A university robotics laboratory studies how a carrier could walk across large, light structures that must not be loaded heavily at one spot. It needs an eight-legged walking robot as a ground prototype, to develop gaits and load sharing on a level floor indoors. It is a single machine, built to order by a small firm.

The robot carries instruments under its body or on the flange of an instrument head that the laboratory already owns. It works from its own energy or from the laboratory's supply cable. People work close by, so it must be possible to stop it at the machine and from a distance, on either supply, and it must then hold its pose. It may be partly dismantled to reach the laboratory.

The maker has a general workshop for cutting, machining, welding, printing and assembly, and suppliers for castings, mouldings, heat treatment, coatings, circuit boards and standard drives.

| Need | Target or limit |
|---|---|
| Quantity | 1 a year |
| Payload | 45 kg, under the body or in front; there its centre of mass is up to 300 mm ahead of the flange |
| Flange at the front | 64 mm bore, sixteen M6 on a 98 mm circle |
| Mass without payload | 300 kg at most |
| Mean force on a standing foot while walking, with payload | 600 N at most |
| Force measured at each foot | within 20% |
| Obstacle that a foot can clear | 100 mm high |
| Floor space over the feet, standing | 2.6 x 2.4 m at most |
| Door on the way in | 0.8 m wide |
| Supply | 72 V DC; the cable gives 60 A |
| Running time on its own energy | 1 h at 3.6 kW |
| Recharging | 10 h at most |

**Design reasoning**

**How many feet may leave the floor**

At the mass limit, robot and payload weigh (300 + 45) x 9.81 = 3.38 kN. If four legs step at once, the other four carry 846 N each, which breaks the 600 N limit. With two in the air, six carry 564 N each. One at a time would give 483 N, but needs eight beats to a cycle instead of four. I take pairs, and size every leg for 600 N.

**A leg that pushes with screws**

Each leg needs a swivel, a thigh and a knee. The thigh is 410 mm long, and the knee is 581 mm from the centre of the sole. With the knee fully open and the thigh 25° above level, the foot stands 0.664 m out from the thigh pivot, so the thigh needs 600 x 0.664 = 398 N m. A geared motor in the joint would have to hold that continuously, nearly eight times what the swivel's drive is rated for. A linear actuator has a lever of 0.204 m there and needs 1.95 kN.

The lift actuator hangs in the peak of the hip bracket and pushes on the knee pin itself. The thigh is therefore loaded along its length and not bent in the leg's plane, and can be slender. The knee actuator swings on the thigh pivot's axis and pulls a lug on the shin. Its reaction has no lever about that pivot, so each actuator holds one joint. At the longest reach on the floor, 0.96 m from the swivel, the foot is 0.386 m out from the knee and the actuator's lever is 0.135 m: 600 x 0.386 / 0.135 = 1.7 kN.

One actuator serves both places, rated 2 kN lasting and 3.5 kN at peak. A 12 x 5 ball screw at 50 mm/s delivers 2000 x 0.05 = 100 W, from a 200 W motor with a 9:1 gearbox. A pair of 7200 bearings takes the thrust. The stroke is 188 mm; a 20 mm spacer shortens it at the knee, before the links meet.

**Turning the leg through 130°**

A linear actuator on a crank would keep only cos 65° = 42% of its lever at the ends of the swivel's range. A strain wave gear of 160:1 with a frameless motor gives an even 52 N m, 120 at peak.

The foot bends the hip with 600 x 0.96 = 576 N m. The swivel's two bearings stand 219 mm apart, so each sees 2.6 kN. The lower one, a double-row ball bearing, also takes the leg's thrust both ways. The upper needle bearing floats, so no shim is needed.

With the leg swung to 65°, 576 x sin 65° = 522 N m tries to turn the hip mount on its wall. Two 8 mm dowels, 200 mm apart, take 2.6 kN each, or 52 MPa in shear; four M8 hold the mount on.

**A body that is mostly hip seats**

The eight hips stand 430 mm apart along two side walls. The inner four sit at the bulkheads. The outer four sit between an end plate and the end of a slanting corner panel, which closes a triangle behind them. A welded frame would lose strength beside its welds and need its hip faces machined afterwards. I bolt and dowel plates of 6061 instead, mostly 12 mm thick.

A payload on the front flange adds 45 x 9.81 x 0.3 = 132 N m. Keel and ridge beams, 304 mm apart, could carry all of it at 435 N each. Four M8 threads in the bulkheads take a load under the belly.

**Feeling the floor**

Each foot is a plunger in two PTFE-lined bushes. They take its side force, and only its thrust reaches a 2 kN load cell on disc springs. At about 1.5 kN the stem meets the shin, which protects the cell. Strain gauges on the shin would avoid the bushes' friction, but would also read bending, which changes with the leg's pose.

**Making one machine**

Nothing here repays a casting tool. Legs and swivel housings are mostly 7075, milled or turned; frame plates are 6061, laser-cut where they are flat and milled where they have pockets. Most pockets get rounded floors, and they open toward the cutter. The thigh is two equal halves, screwed and dowelled face to face, so each comes out of plate. Only the soles need a mould, a simple press mould for rubber.

Steel goes where aluminium would wear or yield: ground 100Cr6 sleeves under the thigh's needles, and knee pins of 42CrMo4. I estimate bending in the knee pin at 280 MPa at peak thrust, still to be confirmed by test.

Motors, gears, screws, bearings, amplifiers, batteries and safety devices are bought.

**Power, stopping and cables**

Two 36 V, 65 Ah packs in series give 4.7 kWh. A main switch takes packs, supply cable or neither. A button and a radio stop open two contactors, remove the drives' torque and let spring-applied brakes close. An actuator's 0.5 N m brake holds 0.5 x 9 x 2π / 0.005 = 5.7 kN at the screw, leaving friction aside; the swivel's holds 0.5 x 160 = 80 N m.

Four drive boxes stand between the hips and cool the amplifiers. Three main cables run to each leg and hang in loops that hold the slack for the whole swivel range.

**Assembly and service**

The hip mounts' dowel holes are reamed through the loose walls first. The frame is then screwed together, still open below, and boxes and mounts go on. Each swivel is built from its hub upward, with the gear meshed in the open. The cheeks close round the knee actuator; thigh and shin follow. The leg slides between the mount's lugs, and the lift actuator completes it. Main switch, belly plate, electronics and packs come after the legs.

To remove a leg, one unplugs it, takes off its lift actuator and the cap, undoes four M6 and draws two dowels. With the cover off and their plugs drawn, the packs lift straight out after four screws each.

**Check against the brief**

- Quantity: met; no piece needs a series.
- Payload and flange: the flange is met, and so is the payload under the body while all feet stand. With 600 N straight up on a foot, every standing pose stays below 2 kN of thrust. In the walking stance the middle of the feet lies 0.2 m behind the body's, and a payload in front moves the centre of mass 45 x 0.855 / 325 = 0.12 m forward. Diagonally opposite legs step together, which leaves the middle of the six on the floor 0.18 to 0.23 m behind as they lift from this stance; other pairs could leave it 0.33 m behind. In the walk the feet spread by 40 mm and the body advances 45 mm in each beat, which takes it to as much as 0.29 m. Wherever the payload is, single front feet still carry more than 600 N while others step, so walking with it is missed. The walking stance must set the feet farther forward, so that the six on the floor are centred under the load. How far forward, and whether each foot then stays below 600 N, has to be worked out before release. So do the feet's forces when standing with the payload in front, which isn't shown yet.
- Mass: met at the specified 280 kg against 300 kg, to be confirmed by weighing.
- Mean foot force: met, 325 x 9.81 / 6 = 531 N. The force on any single foot depends on the stance and the controller: front feet exceed 600 N until the stance is changed, and are then to be tested.
- Foot measurement: met by calculation, if the controller divides the reading by the cosine of the stem's lean; uncorrected, the cell would show 470 N of 600 N at 28°, or 22% too little. With friction of 0.08, a stem leaning 15° loses about 33 N of 580 N, or 6%. At 28°, at full reach, the bushes carry 282 x (47 + 103.5) / 56.5 = 750 N between them and the loss is 60 N of 530 N, or 11%. Both are to be tested. This is why the collar has a 30 mm nose that holds the lower bush near the sole: without it the bushes would carry 1.9 kN at 28° and lose 153 N, or 29%.
- Obstacle: met. A foot rises 110 mm at 0.86 m reach, with both actuators inside their strokes. It must swing outward, because the thigh stops at 61°.
- Floor space: met, 2.31 x 2.09 m.
- Door: met with the legs off; the body is 714 mm wide over the hip mounts.
- Supply: met at 3600 / 72 = 50 A, as long as the packs are not charging. The charger adds 2 x 42 x 8 / 72 = 9.3 A before its losses, which uses up the 60 A, so the packs are charged at rest.
- Running time: met by calculation, and to be tested. Packs of 50 Ah would nominally hold 3.6 kWh, just 1 h at 3.6 kW, with no reserve for losses or ageing. With 65 Ah, 72 x 65 x 0.8 = 3.7 kWh remain even when a fifth is lost. Each pack stores 2.34 kWh in 11 litres, about 210 Wh a litre, which round lithium-ion cells allow.
- Recharging: met; 65 / 8 = 8.1 h at full current, and somewhat longer with the final taper.
- Stopping and holding: met by the brake figures, 5.7 kN against the 1.95 kN that 600 N on a foot needs; the stop circuit is to be tested.

The design has these weak points. Neighbouring legs can collide within their swivel range, and it is the controller that keeps them apart. A hand could be crushed there, so a separate monitor reads the swivels' sensors on the CAN lines, and opens both stop lines when the gap between two legs, reckoned at full reach, falls to 170 mm. Two feet can close up at 2 x 0.96 x 0.35 = 0.67 m/s; if the brakes stop them within 0.1 s, which is to be tested, 100 mm are left. That spares a hand, but not an arm, a leg, a head or a trunk, which need 120, 180, 300 and 500 mm. This hazard stays open: the monitor's gap must be widened, or the laboratory asked whether it can keep people out of the legs' reach while the drives are live. In the walking stance the belly's lowest nuts are 33 mm above the floor, so the body must rise to carry anything deep beneath it, or to follow a foot over an obstacle; the new stance has to be worked out at that height too. At full reach the swivels give only 52 / 0.96 = 54 N of push a foot, which suits a level floor. The body advances 45 mm for each pair of steps, so it is slow. Felt round the lift motors would spare the cables beside them, but it would hold heat and could scorch. Those cables wear woven aramid sleeves instead, and motor temperature is to be tested.

The model that follows doesn't have the new walking stance yet. Programming alone is enough only if the legs' strokes and swivels allow it, so it must be settled before release, and floor space and obstacle reckoned again with it.

design.py (build123d, millimetres) builds the pieces and their assembly, and ends with product, the parts list, where each made piece names the folder of its shop programs. Its other words: bodies: what moves as one, the first standing still; joins: how the copies of a body hold; joints: a tree, each at 0 in the pose drawn; loops: pins that close a linkage; couples: gears, screws, belts and cables; cables: drawn only; order: each copy with the way it comes from, and how far; show: about six seconds of the product at work; yearly: how many are made in a year; spec: the ratings, loads, sizes and flows of such a product; drives: what moves each axis; tools: tool points with their payload; balances: it walks, flies, swims or balances; tolerances: datums, sizes and fits that matter, by piece. Part 1 of 4:

FILE: design.py
"""An eight-legged walker.

Each leg swivels on an upright strain wave drive; two ball screw actuators on trunnions set its thigh and its knee.
"""
import math
from collections import defaultdict
from functools import cache

from build123d import *


# Outlines are belts: lists of (x, y, radius), anticlockwise. A line runs round each circle; a negative radius is hollow, none is a corner.

# ---------------------------------------------------------------- stance and axes
BELLY_HEIGHT = 42
HIP_X, HIP_PITCH = 310, 430
PIVOT, PEAK, TOE = (245, 170), (122, 385), (407, 77)  # out from the swivel, up from the belly
THIGH = 410
LUG = (178, 65)  # from the knee, along and across the line to the foot
SWIVEL_RANGE = 65
CLOSED, STROKE = 352, 188  # an actuator from trunnion to eye
KNEE_STROKE = 168
STANCE = {  # swivel toward the front, thigh above level
    "L1": (30, 59), "L2": (-2, 59), "L3": (-27, 59), "L4": (-62, 55),
    "R1": (14, 51), "R2": (-17, 53), "R3": (-33, 57), "R4": (-49, 54),
}
PLAY, PRESS, BOND, LEAD_IN = 0.1, 0.04, 0.04, 0.5  # bonded hubs have so much play
SEAT, RING_SEAT = 0.02, 0.01  # the interference of dowels and bushes, and of a bearing's ring
CLEARANCE = {3: 3.4, 4: 4.5, 5: 5.5, 6: 6.6, 8: 9}
COUNTERBORE = {3: 6.5, 4: 8, 5: 10, 6: 11}
COUNTERSINK = 2.24  # times the thread, ISO 10642
DOWEL, DOWEL_L, DOWEL_ROOM = 6, 20, 1.5  # ISO 2338; blind holes are so much deeper
BALL = 10  # radius round the floor of the plates' pockets

# ---------------------------------------------------------------- frame
PLATE = 12
WALL_IN, WALL_END, WALL_H = 216, 692, 275
WALL_OUT = WALL_IN + PLATE
END_Y, ROOF_X, ROOF_H = 555, 84, 340
BULKHEAD_Y = HIP_PITCH / 2
CROSS_WALLS = (-END_Y + PLATE / 2, -BULKHEAD_Y, BULKHEAD_Y, END_Y - PLATE / 2)
SECTION = [(-WALL_IN, 0), (WALL_IN, 0), (WALL_IN, WALL_H), (ROOF_X, ROOF_H), (-ROOF_X, ROOF_H), (-WALL_IN, WALL_H)]
WALL_SCREW_Z, EDGE_THREAD = (60, 137.5, 215), 16
PORT, PORT_Z, PORT_CIRCLE, PORT_HOLES = 64, 150, 98, 16
END_PIN_Z, END_PIN, END_PIN_DEPTH = (48, 86, 212, 244, 281), 4, 6
END_POCKET_DEPTH = 8
GROMMET_AT, GROMMET = (154, 125), (16, 20, 22, 25)  # behind the corner panels: bore, groove, lip, flange
DRAIN, DRAIN_BEHIND = 3.3, 4.5  # holes from the edges into the pockets
END_DRAINS, END_DRAIN_DEPTH, PANEL_DRAINS, PANEL_DRAIN_DEPTH = (44, 62), 14, (40, 78, 116), 20
END_POCKETS = [
    [(70, 203, 2), (66, 309, 6), (42, 303, 12), (26, 234, 3), (0, PORT_Z, -82)],
    [(38, 20, 2), (70, 20, 2), (70, 97, 2), (0, PORT_Z, -82), (27, 65, 3)],
    [(130, 24, 3), (178, 24, 3), (178, 268, 3), (130, 292, 3)],
]
BEAM_W, BEAM_H, BEAM_Z = 40, 30, (21, ROOF_H - 15)  # keel and ridge
BEAM_SCREWS = [(x, z) for x in (-13, 13) for z in (-6.5, 6.5)]
BEAM_L, NOTCH_PLAY = 2 * (END_Y - PLATE), 0.6
EARTH_Y, EARTH_THREAD = 470, 14  # in the keel
BULKHEAD_WINDOWS = [[(50, 65, 20), (160, 65, 20), (50, 150, 20)], [(160, 130, 20), (160, 245, 20), (50, 280, 20), (50, 215, 20)]]
HARD_POINT_X = 70  # M8, for the load under the belly
PANEL_L, PANEL_T, PANEL_LAND = (WALL_IN - ROOF_X) * math.sqrt(2), 20, 1
PANEL_POCKETS = [
    [(28, 160, 3), (120, 247, 3), (28, 247, 3)],
    [(28, 28, 3), (120, 28, 3), (28, 115, 3)],
    [(148, 50, 3), (148, 225, 3), (94, WALL_H / 2, 28)],
]
PANEL_BACK, PANEL_BACK_DEPTH = [(44, 30, 10), (143, 30, 10), (143, 245, 10), (44, 245, 10)], 8
PANEL_SCREW_DEPTH, PANEL_SCREW_Z, PANEL_DOWEL_Z = 16, (9, WALL_H - 9), (22, WALL_H - 22)  # behind the face, on the mitre
PANEL_PINS = [(x, WALL_H / 2 + 39 * k) for x in (10, PANEL_L - 10) for k in (-2.5, -1.5, -0.5, 0.5, 1.5, 2.5)]
PANEL_PIN, PANEL_PIN_DEPTH = 3.4, 3
DECK_T, DECK_HOLE = 4, (178, 588)
DECK = [(ROOF_X, END_Y), (WALL_OUT, END_Y), (WALL_OUT, WALL_END), (ROOF_X + WALL_END - END_Y, WALL_END)]
DECK_SCREWS = [(WALL_IN + PLATE / 2, 572), (WALL_IN + PLATE / 2, 682)]
INLET_AT, INLET_HOLE, INLET_FLANGE, INLET_SQUARE = (184, 594), 36, (41, 2.5), 31.8  # square flange receptacle, shell size 22
TETHER_PLUG_H, CLIP_Z, CLIP = 72, 140, (15, 1.5, 17)  # the tether's clip: wide, thick, from screw to cable
BELLY_T = 5
BELLY_WALL_Y, BELLY_BULKHEAD_X = (-505, -315, 0, 315, 505), 140
BELLY_SCREWS = [(s * (WALL_IN + PLATE / 2), y) for s in (-1, 1) for y in BELLY_WALL_Y] + [
    (s * BELLY_BULKHEAD_X, e * BULKHEAD_Y) for s in (-1, 1) for e in (-1, 1)]
WALL_WINDOW = [(-80, 65, 20), (80, 65, 20), (80, 205, 20), (-80, 205, 20)]  # behind each drive box
GUARD, GUARD_T, GUARD_NOTCH = [(-104, 34, 6), (104, 34, 6), (104, 236, 6), (-104, 236, 6)], 2, 9  # over each window; no finger passes a cable's notch
GUARD_SCREWS = [(x, z) for x in (-100, 100) for z in (36, 234)]

# ---------------------------------------------------------------- drive boxes, electrics and cover
BOX_L, BOX_T, BOX_CAVITY = 284, 36, 26
BOX_OUTLINE = [(-BOX_L / 2, 0), (BOX_L / 2, 0), (BOX_L / 2, WALL_H), (-BOX_L / 2, WALL_H)]
BOX_ROOM = [(-121, 26, 9), (121, 26, 9), (121, 256, 9), (-121, 256, 9)]
BOX_SCREWS = [(x, z) for x in (-95, 95) for z in (8, 269)]
BOX_POCKET_DEPTH = 6
BOX_POCKETS = [
    [(-98, 25, 3), (98, 25, 3), (0, 108, 10)], [(98, 250, 3), (-98, 250, 3), (0, 167, 10)],
    [(118, 44, 3), (118, 231, 3), (30, WALL_H / 2, 10)], [(-118, 231, 3), (-118, 44, 3), (-30, WALL_H / 2, 10)],
]
SOCKET_X, SOCKET_Z, SOCKET_THREAD = [44 * (k - 2.5) for k in range(6)], 13.5, 20
PLUG_H, PLUG_THREAD = 58, 23  # M23 connectors
BOARD_W, BOARD_L, BOARD_T = 116, 180, 1.6
AMPLIFIER, AMPLIFIER_Y, THERMAL_PAD, PAD_SQUEEZE = (30, 35, 11.5), 46, (96, 36, 1), 0.2  # three on each board's back press a pad to the box's floor
POWER_PINS, POWER_PIN_HOLE = [(5 * k, 14) for k in range(-2, 3)], 1.5  # of each amplifier
BOARD_AT, BOARD_BOSS, BOARD_BOSS_H = [(-62, 118), (62, 118)], 8, AMPLIFIER[2] + THERMAL_PAD[2] - PAD_SQUEEZE
BOARD_HOLES = [(s * x, y) for s in (-1, 1) for x, y in ((46, -68), (16, AMPLIFIER_Y - 23), (16, AMPLIFIER_Y + 23))]
BOARD_PLUG_Y, BOARD_PEG = BOARD_L / 2 - 9, (8.35, 4.32, 3)  # Micro-Fit 3.0: front pins; pegs beside and ahead of them, and across
UNITS = {  # size, places on the belly, screws
    "Computer": ((150, 180, 60), [(110, -400)], [(0, -70), (0, 70)]),
    "Inertial sensor": ((50, 60, 25), [(-110, -280)], [(0, -20), (0, 20)]),
    "Radio": ((80, 110, 30), [(-110, -420)], [(0, -40), (0, 40)]),
    "Leg monitor": ((110, 45, 100), [(-110, -508)], [(-45, 0), (45, 0)]),
    "Brake chopper": ((160, 64, 70), [(115, -265)], [(-65, 0), (65, 0)]),
    "Charger": ((140, 160, 60), [(120, 450)], [(x, y) for x in (-55, 55) for y in (-65, 65)]),
    "Contactor": ((80, 56, 60), [(170, 265), (65, 265)], [(-30, 0), (30, 0)]),
    "Precharge unit": ((70, 44, 35), [(65, 335)], [(-25, 0), (25, 0)]),
    "Insulation monitor": ((60, 44, 45), [(165, 335)], [(-20, 0), (20, 0)]),
    "Power unit": ((150, 220, 80), [(-110, 345)], [(0, -90), (0, 90)]),
    "Stop receiver": ((100, 70, 35), [(-110, 500)], [(-35, 0), (35, 0)]),
}
UNIT_THREAD = 9
BATTERY, BATTERY_X, BATTERY_HANDLE = (165, 390, 180), 128, (140, 45, 22, 10)  # the handle: long, high, wide, thick
BATTERY_PLUGS, BATTERY_PLUG_H = {"front": ((0, -140), 24), "rear": ((0, 140), 24), "charge": ((40, 140), 16)}, 15  # place, across
BATTERY_FOOT, BATTERY_RECESS, BATTERY_SCREWS = 10, 26, [(x, y) for x in (-70, 70) for y in (-182, 182)]  # its screws are driven from above, down its corners
PRESS_NUT = (8.8, 1.4, 11, 4)  # M6, under the belly: hole, shank's length, body across and high
SWITCH, SWITCH_FLANGE = (68, 160, 150), (112, 60, 8)  # behind the rear port: wide, high, deep
SWITCH_KNOB, PADLOCK = (60, 14, 56, 14, 36), 7  # across, high; its grip: long, wide, high
CLOTH, TAPE = 1.2, (160, 12, 1.5)
COVER_X, COVER_GRID, COVER_TRIM = (-227, -150, -ROOF_X - 4, 0, ROOF_X + 4, 150, 205, 248), (41, 57), 5  # the pad is so much larger than the cloth
TAPED = (ROOF_H + TAPE[2],) * 3
COVER_ROWS = [  # y, and the cloth's height at each COVER_X; on the right it lies over the plugs
    (-END_Y - 17, 275, 307, 335, 335, 335, 333, 356, 365), (-END_Y - 1, 280, 314, *TAPED, 340, 362, 369), (-END_Y + PLATE + 2, 282, 315, *TAPED, 346, 368, 372),
    (-430, 279, 309, 336, 343, 341, 352, 370, 372), (-305, 278, 309, 340, 343, 338, 344, 364, 368), (-195, 278, 314, 343, 343, 343, 324, 314, 312),
    (10, 278, 306, 336, 343, 336, 314, 302, 299), (195, 280, 334, 376, 358, 344, 324, 312, 309), (295, 282, 326, 354, 348, 342, 348, 368, 373),
    (440, 282, 312, 340, 344, 346, 364, 378, 381), (END_Y - PLATE - 2, 288, 322, *TAPED, 366, 384, 388), (END_Y + 1, 288, 322, *TAPED, 366, 384, 388),
    (END_Y + 17, 284, 316, 335, 335, 335, 360, 380, 384),
]
STUD_AT, STUD = (-50, -290), (15, 4)
SEAM, SEAM_X, SEAM_Y = (8, 0.6), (-ROOF_X, ROOF_X), (-410, -BULKHEAD_Y, BULKHEAD_Y)  # tapes over the cloth's seams: wide, thick
HEM_TAPE, HEM_TAPE_ROOF, HEM_TAPE_SLOPE = (42, 8, 1.5), 58, (26, 76)  # on each end plate's face, along its upper edges: from the middle, and down each slope
HEM_STUDS, HEM_STUD = [(x, e * (END_Y + 6)) for x in (-13, 13) for e in (-1, 1)], (9, 3.5)

# ---------------------------------------------------------------- hip mount and swivel
MOUNT_BACK, MOUNT_PLATE, MOUNT_R = WALL_OUT - HIP_X, 14, 47
LOWER_LUG, UPPER_LUG, MOUNT_FILLET, LUG_ROUND = 12, (260, 277), 9, 5
GUSSET_T, GUSSET_FEET, MOUNT_RIB = 24, (-53, -36), (134, 142, -58)
MOUNT_SCREW_Z = (35, 235)
MOUNT_SCREWS, MOUNT_PINS = [(y, z) for y in (-30, 30) for z in MOUNT_SCREW_Z], [(0, z) for z in MOUNT_SCREW_Z]
MOUNT_PIN, MOUNT_PIN_SEAT = (8, 24), 13  # two dowels stand so deep in the mount's back, and carry a swung leg's moment into the wall
LUG_CIRCLE, LUG_SEAT, LUG_THREAD, LUG_DOWEL_L = 32, 6.5, 18, 24  # four M6 and two dowels fix the hub
STOP_ANGLE, STOP_PIN, STOP_BUFFER = SWIVEL_RANGE + 2, (8, 28), (14, 10)  # under the upper lug: across, long
HIP_BOTTOM = 15
DRUM_R, DRUM_Z, DRUM_FLAT, DOME, DRUM_COVE = 50, (HIP_BOTTOM + 4, 148), 42, (92, 42), (141, 12)
RETAINER_BORE, RETAINER_CIRCLE, RETAINER_SPREAD, RETAINER_THREAD = 68, 88, 50, 11
DRUM_DIMPLE = (44, 42, 1.5)  # across, height, depth
HEEL, HEEL_TOP, HEEL_SCREWS, HEEL_DOWELS = 92, 66, [(72, 26), (72, 41), (72, 56)], [(85, 41)]
NECK_R, NECK_TOP, NECK_BAR, NECK_SCREWS, NECK_DOWELS = 26, 258, (20, 58), [(29, 164 + 28 * k) for k in range(4)], [(51, 192), (51, 232)]
MAIN_BEARING, TOP_BEARING, ROTOR_BEARING = (45, 75, 23), (25, 42, 17), (10, 22, 6)  # 3009, RNA4905 on its inner ring, 6900
ROTOR_RACEWAY = 0.6  # deep; its balls hold the floating ring
NEEDLE_RACE = 30  # the outside of the top bearing's inner ring
CIRCLIP, ROTOR_CLIP = (42.5, 1.85, 1.75, 4.7), (23, 1.1, 1, -2.5)  # DIN 471 45 and DIN 472 22: groove across and wide, thickness, reach outward
ROTOR_SPRING = (1.5, 0.3, 0.2)  # the washer's room, thickness, and squeeze as drawn
HUB_TOP, HUB_FLANGE, HUB_PILOT, FLEXSPLINE_BOSS = 48, 54, (16, 4), 6
HUB_CIRCLE, HUB_SCREWS, HUB_THREAD, HUB_PIN, HUB_PIN_CIRCLE = 25, 8, 13, (3, 12), 29  # these fix the flexspline
SPLINE_D, SPLINE_Z, SPLINE_CIRCLE, SPLINE_SCREWS, SPLINE_SEAT = 70, (70, 82), 62, 8, 112  # size 20 strain wave gear
SPLINE_PIN, SPLINE_PIN_SEAT = (4, 32), 8  # two dowels stand so deep in the drum
WAVE_HUB, WAVE_SCREW, WAVE_THREAD = 13, (4, 10, 12, 1), 12  # its screw: thread, length, washer across and thick
PARTITION_BOSS = (30, 93)  # across, up to
PARTITION_TOP, STATOR_D, STATOR_Z, ROTOR_BORE = 90, 50, (96, 118), 13
SPIGOT_D, SPIGOT_Z, NECK_BORE, BRAKE_Z, ENCODER_TOP = 44, 128, 38, (144, 168), 182
BRAKE_SCREWS, BRAKE_THREAD, LEAD_HOLE, SHAFT_END, SHAFT_WAY = [(0, -15), (0, 15)], 8, (-15.5, 6), 8, 17
NECK_SOCKET_Z, NECK_SOCKET, NECK_SPOT_FACE = 194, (15, 1, 5, 18, 2), (19, 2)  # thread, pitch, length, flange across and thick
CAP_D, CAP_RIM, CAP_DOME, CAP_PILOT, CAP_CIRCLE, CAP_THREAD = 58, 4, (30, 10), 32, 46, 11
SENSOR_D, SENSOR_L, SENSOR_STALK, MAGNET, MAGNET_BOSS = 16, 14, 7, (40, 6), (14, 2)

# ---------------------------------------------------------------- hip bracket
CHEEK_IN, CHEEK_T, CHEEK_POCKET_DEPTH, CHEEK_ROUND = 32, 10, 7, 2
CHEEK_OUT = CHEEK_IN + CHEEK_T
CHEEK = [(57, HIP_BOTTOM), (*TOE, 15), (283, 206, -30), (*PEAK, 22), (45, 290, -32), (NECK_BAR[0], NECK_TOP), (NECK_BAR[0], 155), (51, 149, -6)]
CHEEK_POCKETS = [
    [(72, 212, 3), (163, 242, 33), (140, 266, 33)],
    [(96, 84, 6), (203, 170, 10), (88, 164, 20)],
    [(112, 39, 2), (205, 80, 30), (278, 122, 15), (245, 130, 8)],
    [(283, 62, 2), (364, 78, 7), (333, 88, 12)],
]
TOE_HOLE, CHEEK_SCREW_SEAT = 10, 5.8
CHEEK_PINS = [(183, 198), (197, 202), (236, 46), (314, 115), (330, 120), (386, 66)]
WEBS = {  # corner and slope of its face, outline, screws, pocket from and to
    "Upper web": ((184, 313), -60, [(0, 0), (-42, -73), (-30, -80), (13, -23, -9), (82, -14), (82, 0)], [(-31, -68), (4, -7), (74, -7)], (14, 66)),
    "Toe web": ((345, 126), -31, [(0, 0), (0, -16), (52, -34), (68, -26), (55, 0)], [(7, -9), (54, -12)], (8, 48)),
}
WEB_POCKET = (44, 3.5, 5)  # across, depth, corner
SIDE_THREAD = 13
TRUNNION, TRUNNION_THREAD, TRUNNION_HEAD = 10, (8, 9), (16, 7)
TRUNNION_SINK, TRUNNION_LEAD_IN = 6, 0.3  # the shoulder stands so deep in the actuator's housing
TRUNNION_BUSH = (10, 12, 7, 18)  # bore, outside, length, flange
BUSH_FLANGE, PEAK_SHOULDER, PIVOT_SHOULDER, PEAK_SINK = 1, 14, 28, (18, 3.5)
SLEEVE_D, SLEEVE_FLANGE, SLEEVE_SINK, SLEEVE_END = 20, 30, (30.5, 1.5), 52.7
THRUST_WASHER, THIGH_PLAY = 1, 0.15  # on each side
THIGH_BEARING = (20, 26, 10)  # HK2010

# ---------------------------------------------------------------- thigh, shin and foot
THIGH_IN, THIGH_OUT, THIGH_R, THIGH_EYE_R, THIGH_HOLE, THIGH_ROUND = 43, 55, 22, 17, 17, 2
EYE_GAP, FORK_OUT, SHIN_GAP = 7.2, 26, 27.1  # each from the middle
THIGH_SIDE = [(0, 0, THIGH_R), (110, 578, 600), (265, -615, -600), (365, 81, 100), (THIGH, 0, THIGH_EYE_R), (365, -81, 100), (265, 615, -600), (110, -578, 600)]
THIGH_PLAN = [(-30, THIGH_IN), (85, THIGH_IN - 80, -80), (222, 12, 12), (318, 10, 10), (346, 5, -10), (378, 5, -10), (396, EYE_GAP + 4, 4), (440, EYE_GAP), (440, FORK_OUT),
              (362, FORK_OUT - 150, 150), (262, 318, -300), (112, THIGH_OUT - 4, 4), (-30, THIGH_OUT)]
THIGH_SCREW_X, THIGH_SCREW_Y, THIGH_SCREW_SEAT, THIGH_THREAD = (232, 270, 308), 8.5, 12, 15.5
THIGH_DOWELS = [(x, 0) for x in THIGH_SCREW_X[::2]]
TIE_HOLES, TIE_HOLE = [(194, THIGH_SCREW_Y), (366, -THIGH_SCREW_Y)], 5
PIN_D, KNEE_BUSH = 12, (12, 14, 17, 20)
PIN_SCREW = (6, 12, 22, 1.5)  # thread, length, flange across and thick
SHIN_HEADING, SHIN_SPINE = 39, [(35, None), (101, 175), (314, 900), (155, None)]  # length and radius of each stretch, from knee to sole
SHIN_ROWS = [  # along the spine, depth, width, edge radius
    (-27, 44, 70, 5), (0, 44, 70, 5), (60, 42, 70, 5), (80, 41, 67, 6), (120, 41, 33, 8), (140, 43, 31, 8), (180, 50, 40, 8), (205, 51, 40, 8), (260, 46, 37, 9),
    (320, 38, 33, 9), (380, 31, 29, 9), (435, 27, 27, 10), (455, 28, 28, 13), (480, 38, 38, 19), (505, 57, 57, 29), (515, 62, 62, 31), (518, 62, 62, 31),
]
SHIN_PITCH, SHIN_NOSE_R = 10, 23  # from section to section
SHIN_POCKETS = [  # floor from the middle; circles along and across the spine
    (20, [(50, -7, 5), (72, -7, 5), (80, 7, 5), (44, 7, 5)]),
    (10, [(97, -7, 5), (130, -42, -30), (160, -9, 5), (167, 9, 5), (128, -18, 30)]),
    (5, [(262, -9, 5), (345, -310, -300), (437, 0, 7), (345, -290, 300), (243, 11, 5)]),
]
SHIN_POCKET_R = 4
FLUTE, FLUTE_FLOOR, FLUTE_R = (472, 502, 20, 6.5), 13, 6  # from, to, off the spine, half width
KNEE_FACE, LUG_FACE, SPOT_FACE = 34.5, 19.3, 24
SPARE_LUG = (205, 60, 10)
SAW_R, FORK_SAW, LUG_SAW = 55, (-12, -34), (LUG[0], LUG[1] - 38)  # both slots are sawn with one cutter
LEAD_BORE, LEAD_EXIT = 8, 436  # for the load cell's lead
SOLE_R, SOLE_RIM, SOLE_SOCKET = 22, 6, (16, 6)
ANKLE = sum(length for length, _ in SHIN_SPINE) - SHIN_ROWS[-1][0]  # from the sole's centre to the shin
STEM_D, COLLAR_D, COLLAR_T, FOOT_CIRCLE = 24, 62, 17.5, 52
FOOT_SEAT, STEM_FIT = ANKLE - COLLAR_T, STEM_D - 0.05
COLLAR_NOSE, NOSE_END = 36, FOOT_SEAT - 30  # the collar's nose holds the lower bush near the sole
STEM_BUSH, GUIDE_D, GUIDE_TOP, STEM_TOP = (STEM_D, 27, 15), 34, 111, 115.5  # the stem slides in two bushes in the collar, whose spigot stands in the shin
STEM_CLIP, STEM_STOP = (22.9, 1.3, 1.2, 2.4), 1  # a spiral ring in the groove of DIN 471 24; the stem meets the shin after so much more travel, at 1.5 kN
STEM_DROP = 1  # a lifted foot hangs so far clear of the slack springs, and the load cell reads zero
LOAD_CELL, CELL_BUTTON, CELL_ROOM = (20, 7), (6, 1), 20.4  # across, thick
DISC_SPRING, DISCS, DISCS_SQUEEZE = (20, 10.2, 1.1, 1.55), 4, 0.3  # DIN 2093 A20: outside, bore, thick, free height; the stack's squeeze as the robot stands
FOOT_OUTSIDE = [(SOLE_SOCKET[0] / 2 - 1, -11.5), (SOLE_SOCKET[0] / 2 - PLAY, -10.6), (SOLE_SOCKET[0] / 2 - PLAY, -SOLE_RIM), (SOLE_R, -SOLE_RIM), (SOLE_R, -3), (15.5, 9.5, -2.5),
                (12.5, 13.5, 1.5), (STEM_FIT / 2 + 2.5, 18, -2.5), (STEM_FIT / 2, STEM_TOP - LEAD_IN), (STEM_FIT / 2 - LEAD_IN, STEM_TOP)]

# ---------------------------------------------------------------- linear actuator; z runs from the trunnion toward the eye, x toward the potentiometer
HOUSING_D, HOUSING_Z, HOUSING_FLAT = 64, (-48, 45), CHEEK_IN - BUSH_FLANGE - PLAY
THRUST_BEARING, GEAR_PILOT = (10, 30, 18), 26  # a pair of 7200
TUBE_THREAD = (32, 1.5, 26)  # across, pitch, from
GEAR_CIRCLE, GEAR_SEAT = 44, 4
TUBE_D, TUBE_BORE, TUBE_END, TUBE_HUB, NOSE_SEAM = 30, 25, 250, (40, 66), (29.4, 243.5, 244.3)  # the seam: across, from, to
SPANNER_HOLE, CLAMP_PIN, CLAMP_PIN_X = (4.2, 4), (4, 12), 26  # for a pin spanner, across and deep; the dowel that keys the clamp to the housing
MOTOR_D, MOTOR_STACK = 52, (-48, -90, -142, -162, -180)  # gearbox, motor, brake, encoder
GEAR_FLANGE_SCREWS = (6, 5, 1.5, -53)  # round the gearbox: so many, across, high, where
TERMINAL_BOX = (15, 45, -178, -152)  # wide, high, from, to
TERMINAL_X, FLANK_SOCKET_Z = 37, -168  # its sockets: one in front for the cable, and one in each flank for a sensor
GEAR_RATIO, SCREW_D, SCREW_LEAD, SHAFT_D = 9, 12, 5, 8
NUT_Z, NUT_THREAD, NUT_ROOM = (9 - CLOSED, 39 - CLOSED), (18, 1, 10), 14  # these and the rod's count from the eye
ROD_D, ROD_BORE, ROD_SHOULDER, ROD_THREAD = 22, 14, -100, (20, 1.5, 14)
NUT_LOCK_Z, FITTING_LOCK_Z, LOCKNUT = NUT_Z[1] + 5, -91, (18, 5.2)  # set screws across both threads
STOP_WALL, STOP_BORE, GUIDE_Z, WIPER_D = (231, 234), 22.5, (234, 246), 27  # in the tube's nose
BUFFER, SPACER_D = (21.4, 24.2, 4), 24.6  # bore, outside, length
FITTING_Z, FITTING_BELL, EYE_R = (-120, -34), 33, 14
FITTING_OUTSIDE = [(22, FITTING_Z[0]), (20, -115, 4), (20, -110, 4), (21, -97, -4), (10.5, -87, 8), (24, -72, -10), (EYE_R, -40), (13, FITTING_Z[1] + 1, -3), (13, -24, -3), (EYE_R, -12)]
KEYWAY = (-76, -40, 12)  # from, to, floor
EYE_BUSH, TONGUE_Z = (12, 14, 7, 20), -32
TONGUE = EYE_GAP - BUSH_FLANGE - PLAY  # from the middle
POT_X, POT_D, POT_Z, POT_ROD = 42, 13, (-25, 245), (4, -320)
POT_CAP, POT_COUPLING = 8, (7, 10)
HORN_T, HORN_FACE, HORN_SCREW, HORN_THREAD = 8, -86, (-52, 19), 6.5
HORN = [(-72, KEYWAY[2]), (-44, KEYWAY[2]), (-47, 16, 3), (-56, 29, -10), (-78, POT_X - 1, 6), (HORN_FACE, POT_X + 5), (HORN_FACE, POT_X - 5), (-84, 25, -12)]
CLAMP_Z, CLAMP_SLIT, CLAMP_SCREW = (46, 59), 1.5, (-29, 6)
CLAMP = [(POT_X, 0, 11), (0, 0, 27), (-30, 6, 6), (-30, -6, 6), (0, 0, 27)]
TUBE_SLEEVE = (4, 67, 230)  # felt thick, from, to
SLEEVE_SEAM, SLEEVE_STRETCH = 0.4, 0.025

# ---------------------------------------------------------------- cables
LEG_CABLE, SWIVEL_CABLE, SENSOR_CABLE, FOOT_CABLE, TETHER = 8, 7, 3, 2.5, 14
BATTERY_CABLE, FEED_CABLE, BUS_CABLE, STATOR_LEAD = 10, 7, 5, 4
WOVEN = "#d8bc6a fabric"  # the aramid sleeve on the cables beside the lift motors; its 0.5 mm are counted in LEG_CABLE
AXIS_PLUG, AXIS_THREAD, MOTOR_PLUG_L, ELBOW = 15, (12, 1, 5), 30, (17, 22)  # across; thread, pitch, length; the elbow's height and tail
SENSOR_PLUG, SENSOR_THREAD, SENSOR_ELBOW = 7, (5, 0.5, 4), (7, 14)  # likewise
ELBOW_DROOP = 45  # the neck's plug is keyed so far below level, and leads its cable through the hollow of the mount's gusset
ARCH_R, LOOP_SAG, LOOP_BOTTOM, LOOP_RISE = 37, 50, 140, 0.3  # the slack for the swivel hangs in loops; the one under the neck rises by so much a degree
LANE_X, LANE_Z, LANE_PITCH = 35, 220, 11  # cables pass between the packs, one over the other
BOARD_FEED, BOARD_BUS, BOARD_AXES, BOARD_PLUG_H = (-16, -52), (20, -52), (-32, 0, 32), 13  # where the board's connectors stand
TETHER_WAY = [(250, 840), (390, 860), (440, 600), (450, 0), (560, -480), (790, -710), (875, -885), (1005, -1025), (1190, -1070), (1300, -1015), (1295, -915), (1235, -820), (1265, -755),
              (1370, -760), (1375, -860, 2), (1215, -985, 2), (1020, -1060, 2), (715, -990), (430, -930), (285, -830), (285, -720), (380, -640), (400, -560), (310, -550), (205, -670),
              (-115, -825), (-390, -930), (-600, -1000), (-760, -1030), (-950, -1070), (-1105, -1120), (-1220, -1210), (-1345, -1385)]  # a 2 lies over the turn below it

# ---------------------------------------------------------------- gait
RIPPLE = (("L1", "R4"), ("L4", "R1"), ("L3", "R2"), ("L2", "R3"))  # the legs that step together, diagonally opposite, while six stand
PUSH, SPREAD = 45, 40  # the body's way in each beat; the feet walk so much further out than they rest
SWING = [(0, 0, 10), (0.5, 80, 40), (1, SPREAD, 10), (1, SPREAD, 0)]  # a foot's share of its stride, outward, upward
HIGH_STEP = ("L1", 190, 110)  # this foot steps over an obstacle: outward, upward
SWIVEL_SPEED, ACTUATOR_SPEED, PACE = 20, 50, 0.9  # degrees and mm a second; the share of it that the walk takes


# ================================================================ sketches and features
def sin(degrees):
    return math.sin(math.radians(degrees))


def cos(degrees):
    return math.cos(math.radians(degrees))


def turned_by(point, angle, about=(0, 0)):
    return about[0] + point[0] * cos(angle) - point[1] * sin(angle), about[1] + point[0] * sin(angle) + point[1] * cos(angle)


def pitch_circle(d, count, start=0):
    return [turned_by((d / 2, 0), start + 360 * k / count) for k in range(count)]


def flipped(belt):
    return [(-x, *rest) for x, *rest in reversed(belt)]


def tangents(belt, grow=0):
    """The straight runs of a belt: start, end, heading, and the radius of the circle that follows."""
    circles = [(c[0], c[1], (c[2] if len(c) > 2 else 0) + grow) for c in belt]
    runs = []
    for (x0, y0, r0), (x1, y1, r1) in zip(circles, circles[1:] + circles[:1]):
        heading = math.atan2(y1 - y0, x1 - x0) + math.asin((r0 - r1) / math.hypot(x1 - x0, y1 - y0))
        nx, ny = math.sin(heading), -math.cos(heading)
        runs.append(((x0 + r0 * nx, y0 + r0 * ny), (x1 + r1 * nx, y1 + r1 * ny), (-ny, nx), r1))
    return runs


def outline(belt, grow=0):
    runs = tangents(belt, grow)
    with BuildSketch() as sketch:
        with BuildLine():
            for (start, end, heading, radius), after in zip(runs, runs[1:] + runs[:1]):
                Line(start, end)
                if radius:
                    TangentArc(end, after[0], tangent=heading)
        make_face()
    return sketch.sketch


def turned(profile):
    """A belt of (radius, z), revolved about Z."""
    with BuildPart() as part:
        revolve(Plane.XZ * outline(profile), Axis.Z)
    return part.part


def stepped(*rows, bore=0):
    """A shaft or ring from rows of (diameter, from, to)."""
    return turned([(bore / 2, rows[0][1]), *[(d / 2, z) for d, *ends in rows for z in ends], (bore / 2, rows[-1][2])])


def dish(belt, floor, radius, grow=0):
    """A pocket from its floor up, with a radius round the floor."""
    with BuildPart() as part:
        extrude(Plane.XY.offset(floor) * outline(belt, grow), 40)
        fillet(part.edges().group_by(Axis.Z)[0], radius)
    return part.part


def between_rows(rows, at):
    """The sizes at a place between rows, on a smooth curve that never overshoots them."""
    rates = [[(v - u) / (b[0] - a[0]) for u, v in zip(a, b)] for a, b in zip(rows, rows[1:])]
    slopes = [rates[0], *([2 * p * q / (p + q) if p * q > 0 else 0 for p, q in zip(a, b)] for a, b in zip(rates, rates[1:])), rates[-1]]
    k = max(i for i in range(len(rows) - 1) if rows[i][0] <= at)
    h = rows[k + 1][0] - rows[k][0]
    t = (at - rows[k][0]) / h
    return [(1 - t) ** 2 * ((1 + 2 * t) * a + t * h * p) + t * t * ((3 - 2 * t) * b + (t - 1) * h * q) for a, b, p, q in zip(rows[k], rows[k + 1], slopes[k], slopes[k + 1])]


def holes(plane, points, d, depth, sink=None):
    """Holes into the face that the plane lies on. sink: a counterbore's (diameter, depth), or a countersink's diameter."""
    mouth = [(d / 2, 0)]
    if isinstance(sink, tuple):
        mouth = [(d / 2, -sink[1]), (sink[0] / 2, -sink[1]), (sink[0] / 2, 0)]
    elif sink:
        mouth = [(d / 2, (d - sink) / 2), (sink / 2, 0)]
    hole = turned([(0, -depth), (d / 2, -depth), *mouth, (0, 0)])
    return [plane.location * Pos(*point) * hole for point in points]


def facing(way, at):
    """The plane of the face that looks that way; its points are the other two coordinates, in the order x, y, z."""
    axis, sign = "XYZ".index(way[1]), 1 if way[0] == "+" else -1
    first, second = (k for k in range(3) if k != axis)
    unit = [Vector(1, 0, 0), Vector(0, 1, 0), Vector(0, 0, 1)]
    return lambda point: Plane(unit[axis] * at + unit[first] * point[0] + unit[second] * point[1], unit[first], unit[axis] * sign)


def drilled(way, at, points, d, depth, sink=None):
    return [hole for point in points for hole in holes(facing(way, at)(point), [(0, 0)], d, depth, sink)]


def sunk(thread):
    return COUNTERSINK * thread


# ================================================================ frame
HIP_Y = [HIP_PITCH * (k - 1.5) for k in range(4)]
BOX_Y = (-HIP_PITCH, HIP_PITCH)
MITRE = PANEL_SCREW_DEPTH * math.sqrt(2)  # from the panel's face to its screws, along plate and wall
END_PANEL_SCREWS, END_DOWELS = ([(s * (ROOF_X + MITRE), z) for s in (-1, 1) for z in heights] for heights in (PANEL_SCREW_Z, PANEL_DOWEL_Z))
WALL_PANEL_SCREWS, WALL_DOWELS = ([(e * (END_Y + WALL_IN - ROOF_X - MITRE), z) for e in (-1, 1) for z in heights] for heights in (PANEL_SCREW_Z, PANEL_DOWEL_Z))
END_DRAIN_HOLES = [(s * x, PLATE - DRAIN_BEHIND) for s in (-1, 1) for x in END_DRAINS]
WALL_SCREWS = [(y, z) for y in CROSS_WALLS for z in WALL_SCREW_Z]
WALL_MOUNT_HOLES = [(hip + y, z) for hip in HIP_Y for y, z in MOUNT_SCREWS]
WALL_MOUNT_PINS = [(hip + y, z) for hip in HIP_Y for y, z in MOUNT_PINS]
WALL_BOX_HOLES = [(box + y, z) for box in BOX_Y for y, z in BOX_SCREWS]
WALL_GUARD_HOLES = [(box + y, z) for box in BOX_Y for y, z in GUARD_SCREWS]
END_BEAM_SCREWS = [(x, beam + z) for beam in BEAM_Z for x, z in BEAM_SCREWS]
END_BEAM_SEAT = 6.8
GROMMET_HOLES = [(s * GROMMET_AT[0], GROMMET_AT[1]) for s in (-1, 1)]
UNIT_SCREWS = [(x + dx, y + dy) for _, places, screws in UNITS.values() for x, y in places for dx, dy in screws]
BATTERY_NUTS = [(s * BATTERY_X + x, y) for s in (-1, 1) for x, y in BATTERY_SCREWS]
HARD_POINTS = [(s * HARD_POINT_X, e * BULKHEAD_Y) for s in (-1, 1) for e in (-1, 1)]


@cache
def make_side_wall():
    """X along the body, Y up, Z outward; the same at both ends."""
    with BuildPart() as wall:
        with BuildSketch():
            Rectangle(2 * WALL_END, WALL_H, align=(Align.CENTER, Align.MIN))
            with Locations(*[(y, 0) for y in BOX_Y]):
                add(outline(WALL_WINDOW), mode=Mode.SUBTRACT)
        extrude(amount=PLATE)
        add(drilled("+Z", PLATE, WALL_SCREWS + WALL_PANEL_SCREWS, CLEARANCE[6], PLATE, sunk(6)), mode=Mode.SUBTRACT)
        add(drilled("+Z", PLATE, WALL_DOWELS, DOWEL, PLATE), mode=Mode.SUBTRACT)
        add(drilled("+Z", PLATE, WALL_BOX_HOLES, CLEARANCE[5], PLATE), mode=Mode.SUBTRACT)
        add(drilled("+Z", PLATE, WALL_MOUNT_HOLES, 8, PLATE), mode=Mode.SUBTRACT)
        add(drilled("+Z", PLATE, WALL_MOUNT_PINS, MOUNT_PIN[0], PLATE), mode=Mode.SUBTRACT)
        add(drilled("+Z", PLATE, WALL_GUARD_HOLES, 4, PLATE), mode=Mode.SUBTRACT)
        add(drilled("-Y", 0, [(y, PLATE / 2) for y in BELLY_WALL_Y], 5, EDGE_THREAD), mode=Mode.SUBTRACT)
        add(drilled("+Y", WALL_H, [(e * y, PLATE / 2) for e in (-1, 1) for _, y in DECK_SCREWS], 4, SIDE_THREAD), mode=Mode.SUBTRACT)
        for e, way in ((-1, "-X"), (1, "+X")):
            add(drilled(way, e * WALL_END, [(CLIP_Z, PLATE / 2)], 4, SIDE_THREAD), mode=Mode.SUBTRACT)
    return wall.part


def wall_threads():
    return [hole for s, way in ((-1, "-X"), (1, "+X")) for hole in drilled(way, s * WALL_IN, [(z, PLATE / 2) for z in WALL_SCREW_Z], 6, EDGE_THREAD)]


@cache
def make_end_plate():
    """X across the body, Y up, Z outward. The port and its circle of M6 take a torso in front, and the main switch at the rear."""
    with BuildPart() as plate:
        extrude(outline(SECTION), PLATE)
        for pocket in END_POCKETS:
            add([dish(belt, PLATE - END_POCKET_DEPTH, BALL, BALL) for belt in (pocket, flipped(pocket))], mode=Mode.SUBTRACT)
        add(drilled("+Z", PLATE, [(0, PORT_Z)], PORT, PLATE), mode=Mode.SUBTRACT)
        add(drilled("+Z", PLATE, [(x, PORT_Z + y) for x, y in pitch_circle(PORT_CIRCLE, PORT_HOLES)], 6, PLATE), mode=Mode.SUBTRACT)
        add(drilled("+Z", PLATE, [(0, z) for z in END_PIN_Z], END_PIN, END_PIN_DEPTH), mode=Mode.SUBTRACT)
        add(drilled("+Z", PLATE, END_BEAM_SCREWS, CLEARANCE[5], PLATE, (COUNTERBORE[5], PLATE - END_BEAM_SEAT)), mode=Mode.SUBTRACT)
        add(drilled("+Z", PLATE, END_PANEL_SCREWS, CLEARANCE[6], PLATE), mode=Mode.SUBTRACT)
        add(drilled("+Z", PLATE, END_DOWELS, DOWEL, PLATE), mode=Mode.SUBTRACT)
        add(drilled("-Y", 0, END_DRAIN_HOLES, DRAIN, END_DRAIN_DEPTH), mode=Mode.SUBTRACT)
        add(drilled("+Z", PLATE, GROMMET_HOLES, GROMMET[1], PLATE), mode=Mode.SUBTRACT)
        add(wall_threads(), mode=Mode.SUBTRACT)
    return plate.part


@cache
def bulkhead_sketch():
    with BuildSketch() as sketch:
        add(outline(SECTION))
        for window in BULKHEAD_WINDOWS:
            add([outline(window), outline(flipped(window))], mode=Mode.SUBTRACT)
        with Locations((0, BEAM_Z[0] - BEAM_H / 2), (0, BEAM_Z[1] + BEAM_H / 2)):
            Rectangle(BEAM_W + NOTCH_PLAY, 2 * BEAM_H, mode=Mode.SUBTRACT)
    return sketch.sketch


@cache
def make_bulkhead():
    with BuildPart() as plate:
        extrude(bulkhead_sketch(), PLATE)
        add(wall_threads(), mode=Mode.SUBTRACT)
        add(drilled("-Y", 0, [(s * BELLY_BULKHEAD_X, PLATE / 2) for s in (-1, 1)], 5, EDGE_THREAD), mode=Mode.SUBTRACT)
        add(drilled("-Y", 0, [(s * HARD_POINT_X, PLATE / 2) for s in (-1, 1)], 8, EDGE_THREAD), mode=Mode.SUBTRACT)
    return plate.part


@cache
def make_beam():
    """Keel and ridge, along Z."""
    with BuildPart() as beam:
        Box(BEAM_W, BEAM_H, BEAM_L)
        for s, way in ((-1, "-Z"), (1, "+Z")):
            add(drilled(way, s * BEAM_L / 2, BEAM_SCREWS, 5, EDGE_THREAD), mode=Mode.SUBTRACT)
        add(drilled("+Y", BEAM_H / 2, [(0, -EARTH_Y), (0, EARTH_Y)], 4, EARTH_THREAD), mode=Mode.SUBTRACT)
    return beam.part


PANEL_SECTION = [(PANEL_T, -PANEL_T), (PANEL_L - PANEL_T, -PANEL_T), (PANEL_L - PANEL_LAND, -PANEL_LAND), (PANEL_L - PANEL_LAND, 0), (PANEL_LAND, 0), (PANEL_LAND, -PANEL_LAND)]
PANEL_THREADS, PANEL_DOWELS = ([Plane((x, z, -PANEL_SCREW_DEPTH), z_dir=(s, 0, -1)) for x, s in ((PANEL_SCREW_DEPTH, -1), (PANEL_L - PANEL_SCREW_DEPTH, 1)) for z in heights]
                               for heights in (PANEL_SCREW_Z, PANEL_DOWEL_Z))
PANEL_DOWEL_DEPTH, PANEL_DRAIN_HOLES = DOWEL_L - PLATE + 1, [(x, -DRAIN_BEHIND) for x in PANEL_DRAINS]


@cache
def make_corner_panel():
    """X from the end plate to the wall, the face at Z = 0. It is the same either way up."""
    with BuildPart() as panel:
        extrude(Plane.XZ * outline(PANEL_SECTION), -WALL_H)
        add([dish(pocket, -END_POCKET_DEPTH, BALL, BALL) for pocket in PANEL_POCKETS], mode=Mode.SUBTRACT)
        extrude(Plane.XY.offset(-PANEL_T) * outline(PANEL_BACK), PANEL_BACK_DEPTH, mode=Mode.SUBTRACT)
        add(drilled("+Z", 0, PANEL_PINS, PANEL_PIN, PANEL_PIN_DEPTH), mode=Mode.SUBTRACT)
        for way, edge in (("-Y", 0), ("+Y", WALL_H)):
            add(drilled(way, edge, PANEL_DRAIN_HOLES, DRAIN, PANEL_DRAIN_DEPTH), mode=Mode.SUBTRACT)
        for thread_, dowel in zip(PANEL_THREADS, PANEL_DOWELS):
            add(holes(thread_, [(0, 0)], 6, EDGE_THREAD) + holes(dowel, [(0, 0)], DOWEL - SEAT, PANEL_DOWEL_DEPTH), mode=Mode.SUBTRACT)
    return panel.part


@cache
def make_corner_deck():
    with BuildPart() as deck:
        extrude(outline(DECK), DECK_T)
        add(drilled("+Z", DECK_T, [DECK_HOLE], SOCKET_THREAD, DECK_T), mode=Mode.SUBTRACT)
        add(drilled("+Z", DECK_T, DECK_SCREWS, CLEARANCE[4], DECK_T), mode=Mode.SUBTRACT)
    return deck.part


INLET_SCREWS = [(s * INLET_SQUARE / 2, e * INLET_SQUARE / 2) for s in (-1, 1) for e in (-1, 1)]
INLET_THREADS = [(INLET_AT[0] + x, INLET_AT[1] + y) for x, y in INLET_SCREWS]


@cache
def make_inlet_deck():
    with BuildPart() as deck:
        extrude(outline(DECK), DECK_T)
        add(drilled("+Z", DECK_T, [INLET_AT], INLET_HOLE, DECK_T), mode=Mode.SUBTRACT)
        add(drilled("+Z", DECK_T, INLET_THREADS, 3, DECK_T), mode=Mode.SUBTRACT)
        add(drilled("+Z", DECK_T, DECK_SCREWS, CLEARANCE[4], DECK_T), mode=Mode.SUBTRACT)
    return deck.part

@cache
def make_belly_plate():
    with BuildPart() as belly:
        with BuildSketch():
            Rectangle(2 * WALL_OUT, 2 * END_Y)
        extrude(amount=BELLY_T)
        add(drilled("-Z", 0, BELLY_SCREWS + UNIT_SCREWS, CLEARANCE[5], BELLY_T, sunk(5)), mode=Mode.SUBTRACT)
        add(drilled("-Z", 0, HARD_POINTS, CLEARANCE[8], BELLY_T), mode=Mode.SUBTRACT)
        add(drilled("-Z", 0, BATTERY_NUTS, PRESS_NUT[0], BELLY_T), mode=Mode.SUBTRACT)
    return belly.part


BOSSES = [(x + dx, y + dy) for x, y in BOARD_AT for dx, dy in BOARD_HOLES]
BOARD_SEAT, BOSS_THREAD = BOX_CAVITY - BOARD_BOSS_H, 8


@cache
def make_drive_box():
    """X along the wall, Y up, Z outward from the wall. It carries the boards and sockets of two legs, and is their amplifiers' heat sink."""
    with BuildPart() as box:
        extrude(outline(BOX_OUTLINE), BOX_T)
        extrude(outline(BOX_ROOM), BOX_CAVITY, mode=Mode.SUBTRACT)
        with BuildSketch(Plane.XY.offset(BOARD_SEAT)):
            with Locations(*BOSSES):
                Circle(BOARD_BOSS / 2)
        extrude(amount=BOARD_BOSS_H)
        add([dish(pocket, BOX_T - BOX_POCKET_DEPTH, BALL, BALL) for pocket in BOX_POCKETS], mode=Mode.SUBTRACT)
        add(drilled("-Z", BOARD_SEAT, BOSSES, 3, BOSS_THREAD), mode=Mode.SUBTRACT)
        add(drilled("-Z", 0, BOX_SCREWS, 5, SIDE_THREAD), mode=Mode.SUBTRACT)
        add(drilled("+Y", WALL_H, [(x, SOCKET_Z) for x in SOCKET_X], SOCKET_THREAD, 12), mode=Mode.SUBTRACT)
    return box.part


@cache
def make_drive_board():
    with BuildPart() as board:
        with BuildSketch():
            Rectangle(BOARD_W, BOARD_L)
            with Locations(*BOARD_HOLES):
                Circle(3.2 / 2, mode=Mode.SUBTRACT)
            with Locations(*[(x + s * BOARD_PEG[0], BOARD_PLUG_Y + BOARD_PEG[1]) for x in BOARD_AXES for s in (-1, 1)]):
                Circle(BOARD_PEG[2] / 2, mode=Mode.SUBTRACT)
            with Locations(*[(x + u, AMPLIFIER_Y + v) for x in BOARD_AXES for u, v in POWER_PINS]):
                Circle(POWER_PIN_HOLE / 2, mode=Mode.SUBTRACT)
        extrude(amount=BOARD_T)
    return board.part


GUARD_CABLES = [(x - u, z + v) for x, z in BOARD_AT for u, v in (BOARD_FEED, BOARD_BUS)]


@cache
def make_window_guard():
    """Keeps fingers from the drive boards; it slips down over their cables."""
    with BuildPart() as guard:
        with BuildSketch():
            add(outline(GUARD))
            for x, z in GUARD_CABLES:
                add(SlotCenterPoint((x, 0), (x, z), GUARD_NOTCH, mode=Mode.PRIVATE), mode=Mode.SUBTRACT)
            with Locations(*GUARD_SCREWS):
                Circle(CLEARANCE[4] / 2, mode=Mode.SUBTRACT)
        extrude(amount=GUARD_T)
    return guard.part


def cloth_at(x, y):
    """The height of the cover's underside."""
    return between_rows(list(zip(COVER_X, between_rows(COVER_ROWS, y)[1:])), x)[1]


@cache
def cloth_face():
    across, along = COVER_GRID
    ys = [COVER_ROWS[0][0], *[(END_Y + 1) * sin(150 * (k / (along - 1) - 0.5)) / sin(75) for k in range(along)], COVER_ROWS[-1][0]]
    xs = [COVER_X[0] + (COVER_X[-1] - COVER_X[0]) * k / (across - 1) for k in range(across)]
    return Face.make_surface_from_array_of_points([[(x, y, cloth_at(x, y)) for x in xs] for y in ys], tol=0.2)


@cache
def make_cover():
    with BuildPart() as cover:
        add(Solid.extrude(cloth_face(), (0, 0, CLOTH)))
        with BuildSketch():
            with Locations(((COVER_X[0] + COVER_X[-1]) / 2, 0)):
                Rectangle(COVER_X[-1] - COVER_X[0] - 2 * COVER_TRIM, 2 * (COVER_ROWS[-1][0] - COVER_TRIM))
        extrude(amount=2 * ROOF_H, mode=Mode.INTERSECT)
    return cover.part


@cache
def make_seam_tape():
    """Sewn over the cloth's seams, along the roof's edges and across."""
    wide, thick = SEAM
    with BuildPart() as tape:
        with BuildSketch():
            with Locations(*[(x, 0) for x in SEAM_X]):
                Rectangle(wide, 2 * END_Y)
            with Locations(*[((COVER_X[0] + COVER_X[-1]) / 2, y) for y in SEAM_Y]):
                Rectangle(COVER_X[-1] - COVER_X[0] - 4 * COVER_TRIM, wide)
        extrude(amount=2 * ROOF_H)
        add(Solid.extrude(Pos(0, 0, CLOTH) * cloth_face(), (0, 0, thick)), mode=Mode.INTERSECT)
    return tape.part


# ================================================================ hip mount and swivel; X outward, Z up the swivel's axis
MOUNT_FACE, MOUNT_PIN_DEPTH = MOUNT_BACK + MOUNT_PLATE, MOUNT_PIN_SEAT + DOWEL_ROOM
MOUNT_PLAN = [(MOUNT_BACK, -MOUNT_R), (0, 0, MOUNT_R), (MOUNT_BACK, MOUNT_R)]
MOUNT_SIDE = [(MOUNT_BACK, 0), (MOUNT_R + 1, 0), (MOUNT_R + 1, LOWER_LUG), (MOUNT_FACE + MOUNT_FILLET, LOWER_LUG + MOUNT_FILLET, -MOUNT_FILLET),
              (MOUNT_FACE + MOUNT_FILLET, MOUNT_RIB[0] - MOUNT_FILLET, -MOUNT_FILLET), (MOUNT_RIB[2], MOUNT_RIB[0]), (MOUNT_RIB[2], MOUNT_RIB[1]),
              (MOUNT_FACE + MOUNT_FILLET, MOUNT_RIB[1] + MOUNT_FILLET, -MOUNT_FILLET), (MOUNT_FACE + MOUNT_FILLET, UPPER_LUG[0] - MOUNT_FILLET, -MOUNT_FILLET),
              (MOUNT_R + 1, UPPER_LUG[0]), (MOUNT_R + 1, UPPER_LUG[1]), (MOUNT_BACK, UPPER_LUG[1])]
GUSSET = [(MOUNT_BACK, 0), (-10, 0), (-10, LOWER_LUG), (GUSSET_FEET[0] + MOUNT_FILLET, LOWER_LUG + MOUNT_FILLET, -MOUNT_FILLET), (MOUNT_RIB[2] + 100, sum(MOUNT_RIB[:2]) / 2, -100),
          (GUSSET_FEET[1] + MOUNT_FILLET, UPPER_LUG[0] - MOUNT_FILLET, -MOUNT_FILLET), (-10, UPPER_LUG[0]), (-10, UPPER_LUG[1]), (MOUNT_BACK, UPPER_LUG[1])]
HUB_HOLES, HUB_PINS, CAP_HOLES = pitch_circle(HUB_CIRCLE, HUB_SCREWS), pitch_circle(HUB_PIN_CIRCLE, 2, 180 / HUB_SCREWS), pitch_circle(CAP_CIRCLE, 3)
LUG_SCREWS, LUG_DOWELS = pitch_circle(LUG_CIRCLE, 4, 45), pitch_circle(LUG_CIRCLE, 2, 90)
STOP_PINS = [turned_by((NECK_BAR[0] - STOP_BUFFER[0] / 2, s * (CHEEK_OUT - 2 * CHEEK_ROUND)), s * STOP_ANGLE) for s in (-1, 1)]  # the cheeks' rear edges meet their buffers
RETAINER_SCREWS = [turned_by((RETAINER_CIRCLE / 2, 0), end + k * RETAINER_SPREAD) for end in (0, 180) for k in (-1, 0, 1)]
SPLINE_HOLES, SPLINE_PINS = pitch_circle(SPLINE_CIRCLE, SPLINE_SCREWS, 180 / SPLINE_SCREWS), pitch_circle(SPLINE_CIRCLE, 2)
SPLINE_FIT, SPLINE_PIN_DEPTH = SPLINE_D - 0.04, SPLINE_PIN_SEAT + DOWEL_ROOM


@cache
def make_hip_mount():
    with BuildPart() as mount:
        extrude(Plane.XZ * outline(MOUNT_SIDE), MOUNT_R + 1, both=True)
        extrude(Plane.XZ * outline(GUSSET), GUSSET_T / 2, both=True)
        extrude(outline(MOUNT_PLAN), UPPER_LUG[1], mode=Mode.INTERSECT)
        fillet(mount.edges().group_by(Axis.Z)[-1].filter_by(lambda edge: edge.center().X > MOUNT_BACK + 1), LUG_ROUND)
        add(drilled("-X", MOUNT_BACK, MOUNT_SCREWS, CLEARANCE[8], MOUNT_PLATE), mode=Mode.SUBTRACT)
        add(drilled("-X", MOUNT_BACK, MOUNT_PINS, MOUNT_PIN[0] - SEAT, MOUNT_PIN_DEPTH), mode=Mode.SUBTRACT)
        add(drilled("-Z", 0, LUG_SCREWS, CLEARANCE[6], LOWER_LUG, (COUNTERBORE[6], LUG_SEAT)), mode=Mode.SUBTRACT)
        add(drilled("-Z", 0, LUG_DOWELS, DOWEL, LOWER_LUG), mode=Mode.SUBTRACT)
        add(drilled("+Z", UPPER_LUG[1], STOP_PINS, STOP_PIN[0] - SEAT, UPPER_LUG[1] - UPPER_LUG[0]), mode=Mode.SUBTRACT)
        add(drilled("+Z", UPPER_LUG[1], [(0, 0)], CAP_PILOT, UPPER_LUG[1] - UPPER_LUG[0], CAP_PILOT + 2 * LEAD_IN), mode=Mode.SUBTRACT)
        add(drilled("+Z", UPPER_LUG[1], CAP_HOLES, 4, CAP_THREAD), mode=Mode.SUBTRACT)
    return mount.part


BEARING_TOP = DRUM_Z[0] + MAIN_BEARING[2]
DRUM_OUTSIDE = [(DRUM_R, DRUM_Z[0]), (DRUM_R - DOME[1], *DOME), (NECK_R + DRUM_COVE[1], DRUM_COVE[0], -DRUM_COVE[1]), (NECK_R, DRUM_Z[1])]
DRUM_BORES = [(MAIN_BEARING[1], BEARING_TOP), (SPLINE_D, PARTITION_TOP), (STATOR_D, STATOR_Z[1]), (SPIGOT_D, DRUM_Z[1])]  # from below: across, up to


@cache
def drum_plan():
    with BuildSketch() as plan:
        Circle(DRUM_R)
        Rectangle(HEEL, 2 * CHEEK_IN, align=(Align.MIN, Align.CENTER))
        fillet(plan.vertices().filter_by(lambda corner: 0 < corner.X < DRUM_R and abs(corner.Y) > 1), MOUNT_FILLET)
    return plan.sketch


SIDE_DOWEL = DOWEL_L - CHEEK_T + DOWEL_ROOM


def cheek_holes(screws_, dowels):
    """The threads and dowel holes that hold a cheek, in both flanks."""
    return [hole for s, way in ((-1, "-Y"), (1, "+Y")) for hole in drilled(way, s * CHEEK_IN, screws_, 4, SIDE_THREAD) + drilled(way, s * CHEEK_IN, dowels, DOWEL - SEAT, SIDE_DOWEL)]


@cache
def make_swivel_drum():
    """Holds the main bearing, the strain wave gear and the stator; the cheeks are screwed and dowelled to its heel."""
    with BuildPart() as drum:
        add(turned([(0, DRUM_Z[0]), *DRUM_OUTSIDE, (0, DRUM_Z[1])]))
        extrude(Plane.XY.offset(DRUM_Z[0]) * drum_plan(), HEEL_TOP - DRUM_Z[0])
        Box(4 * DRUM_R, 2 * DRUM_FLAT, 2 * NECK_TOP, mode=Mode.INTERSECT)
        for s, way in ((-1, "-Y"), (1, "+Y")):
            add(drilled(way, s * DRUM_FLAT, [(0, DRUM_DIMPLE[1])], DRUM_DIMPLE[0], DRUM_DIMPLE[2]), mode=Mode.SUBTRACT)
        for d, top in DRUM_BORES:
            add(drilled("-Z", DRUM_Z[0], [(0, 0)], d, top - DRUM_Z[0], d + 2 * LEAD_IN if top == BEARING_TOP else None), mode=Mode.SUBTRACT)
        add(drilled("+Z", DRUM_Z[1], SPLINE_HOLES, CLEARANCE[4], DRUM_Z[1] - PARTITION_TOP, (COUNTERBORE[4], DRUM_Z[1] - SPLINE_SEAT)), mode=Mode.SUBTRACT)
        add(drilled("-Z", PARTITION_TOP, SPLINE_PINS, SPLINE_PIN[0] - SEAT, SPLINE_PIN_DEPTH), mode=Mode.SUBTRACT)
        add(drilled("-Z", DRUM_Z[0], RETAINER_SCREWS, 4, RETAINER_THREAD), mode=Mode.SUBTRACT)
        add(cheek_holes(HEEL_SCREWS, HEEL_DOWELS), mode=Mode.SUBTRACT)
    return drum.part


RETAINER_T = DRUM_Z[0] - HIP_BOTTOM


@cache
def make_bearing_retainer():
    """Holds the main bearing's outer ring in the drum."""
    with BuildPart() as retainer:
        with BuildSketch():
            Circle(DRUM_R)
            Rectangle(2 * DRUM_R, 2 * DRUM_FLAT, mode=Mode.INTERSECT)
            Circle(RETAINER_BORE / 2, mode=Mode.SUBTRACT)
        extrude(amount=RETAINER_T)
        add(drilled("-Z", 0, RETAINER_SCREWS, CLEARANCE[4], RETAINER_T, sunk(4)), mode=Mode.SUBTRACT)
    return retainer.part


NECK_PLAN = [(NECK_BAR[1], -CHEEK_IN), (NECK_BAR[1], CHEEK_IN), (NECK_BAR[0], CHEEK_IN), (0, 0, NECK_R), (NECK_BAR[0], -CHEEK_IN)]
TOP_SEAT = NECK_TOP - TOP_BEARING[2]
SPIGOT_FIT, ROTOR_SEAT = SPIGOT_D - 0.04, ROTOR_BEARING[1] - RING_SEAT
SLIDING_SEAT = (ROTOR_BEARING[1] + SEAT, ROTOR_BEARING[2] + ROTOR_SPRING[0])  # the upper rotor bearing floats under its spring washer
MAGNET_Z = TOP_SEAT - 1 - MAGNET_BOSS[1] - MAGNET[1]
MAGNET_LOCK_Z = MAGNET_Z + MAGNET[1] / 2
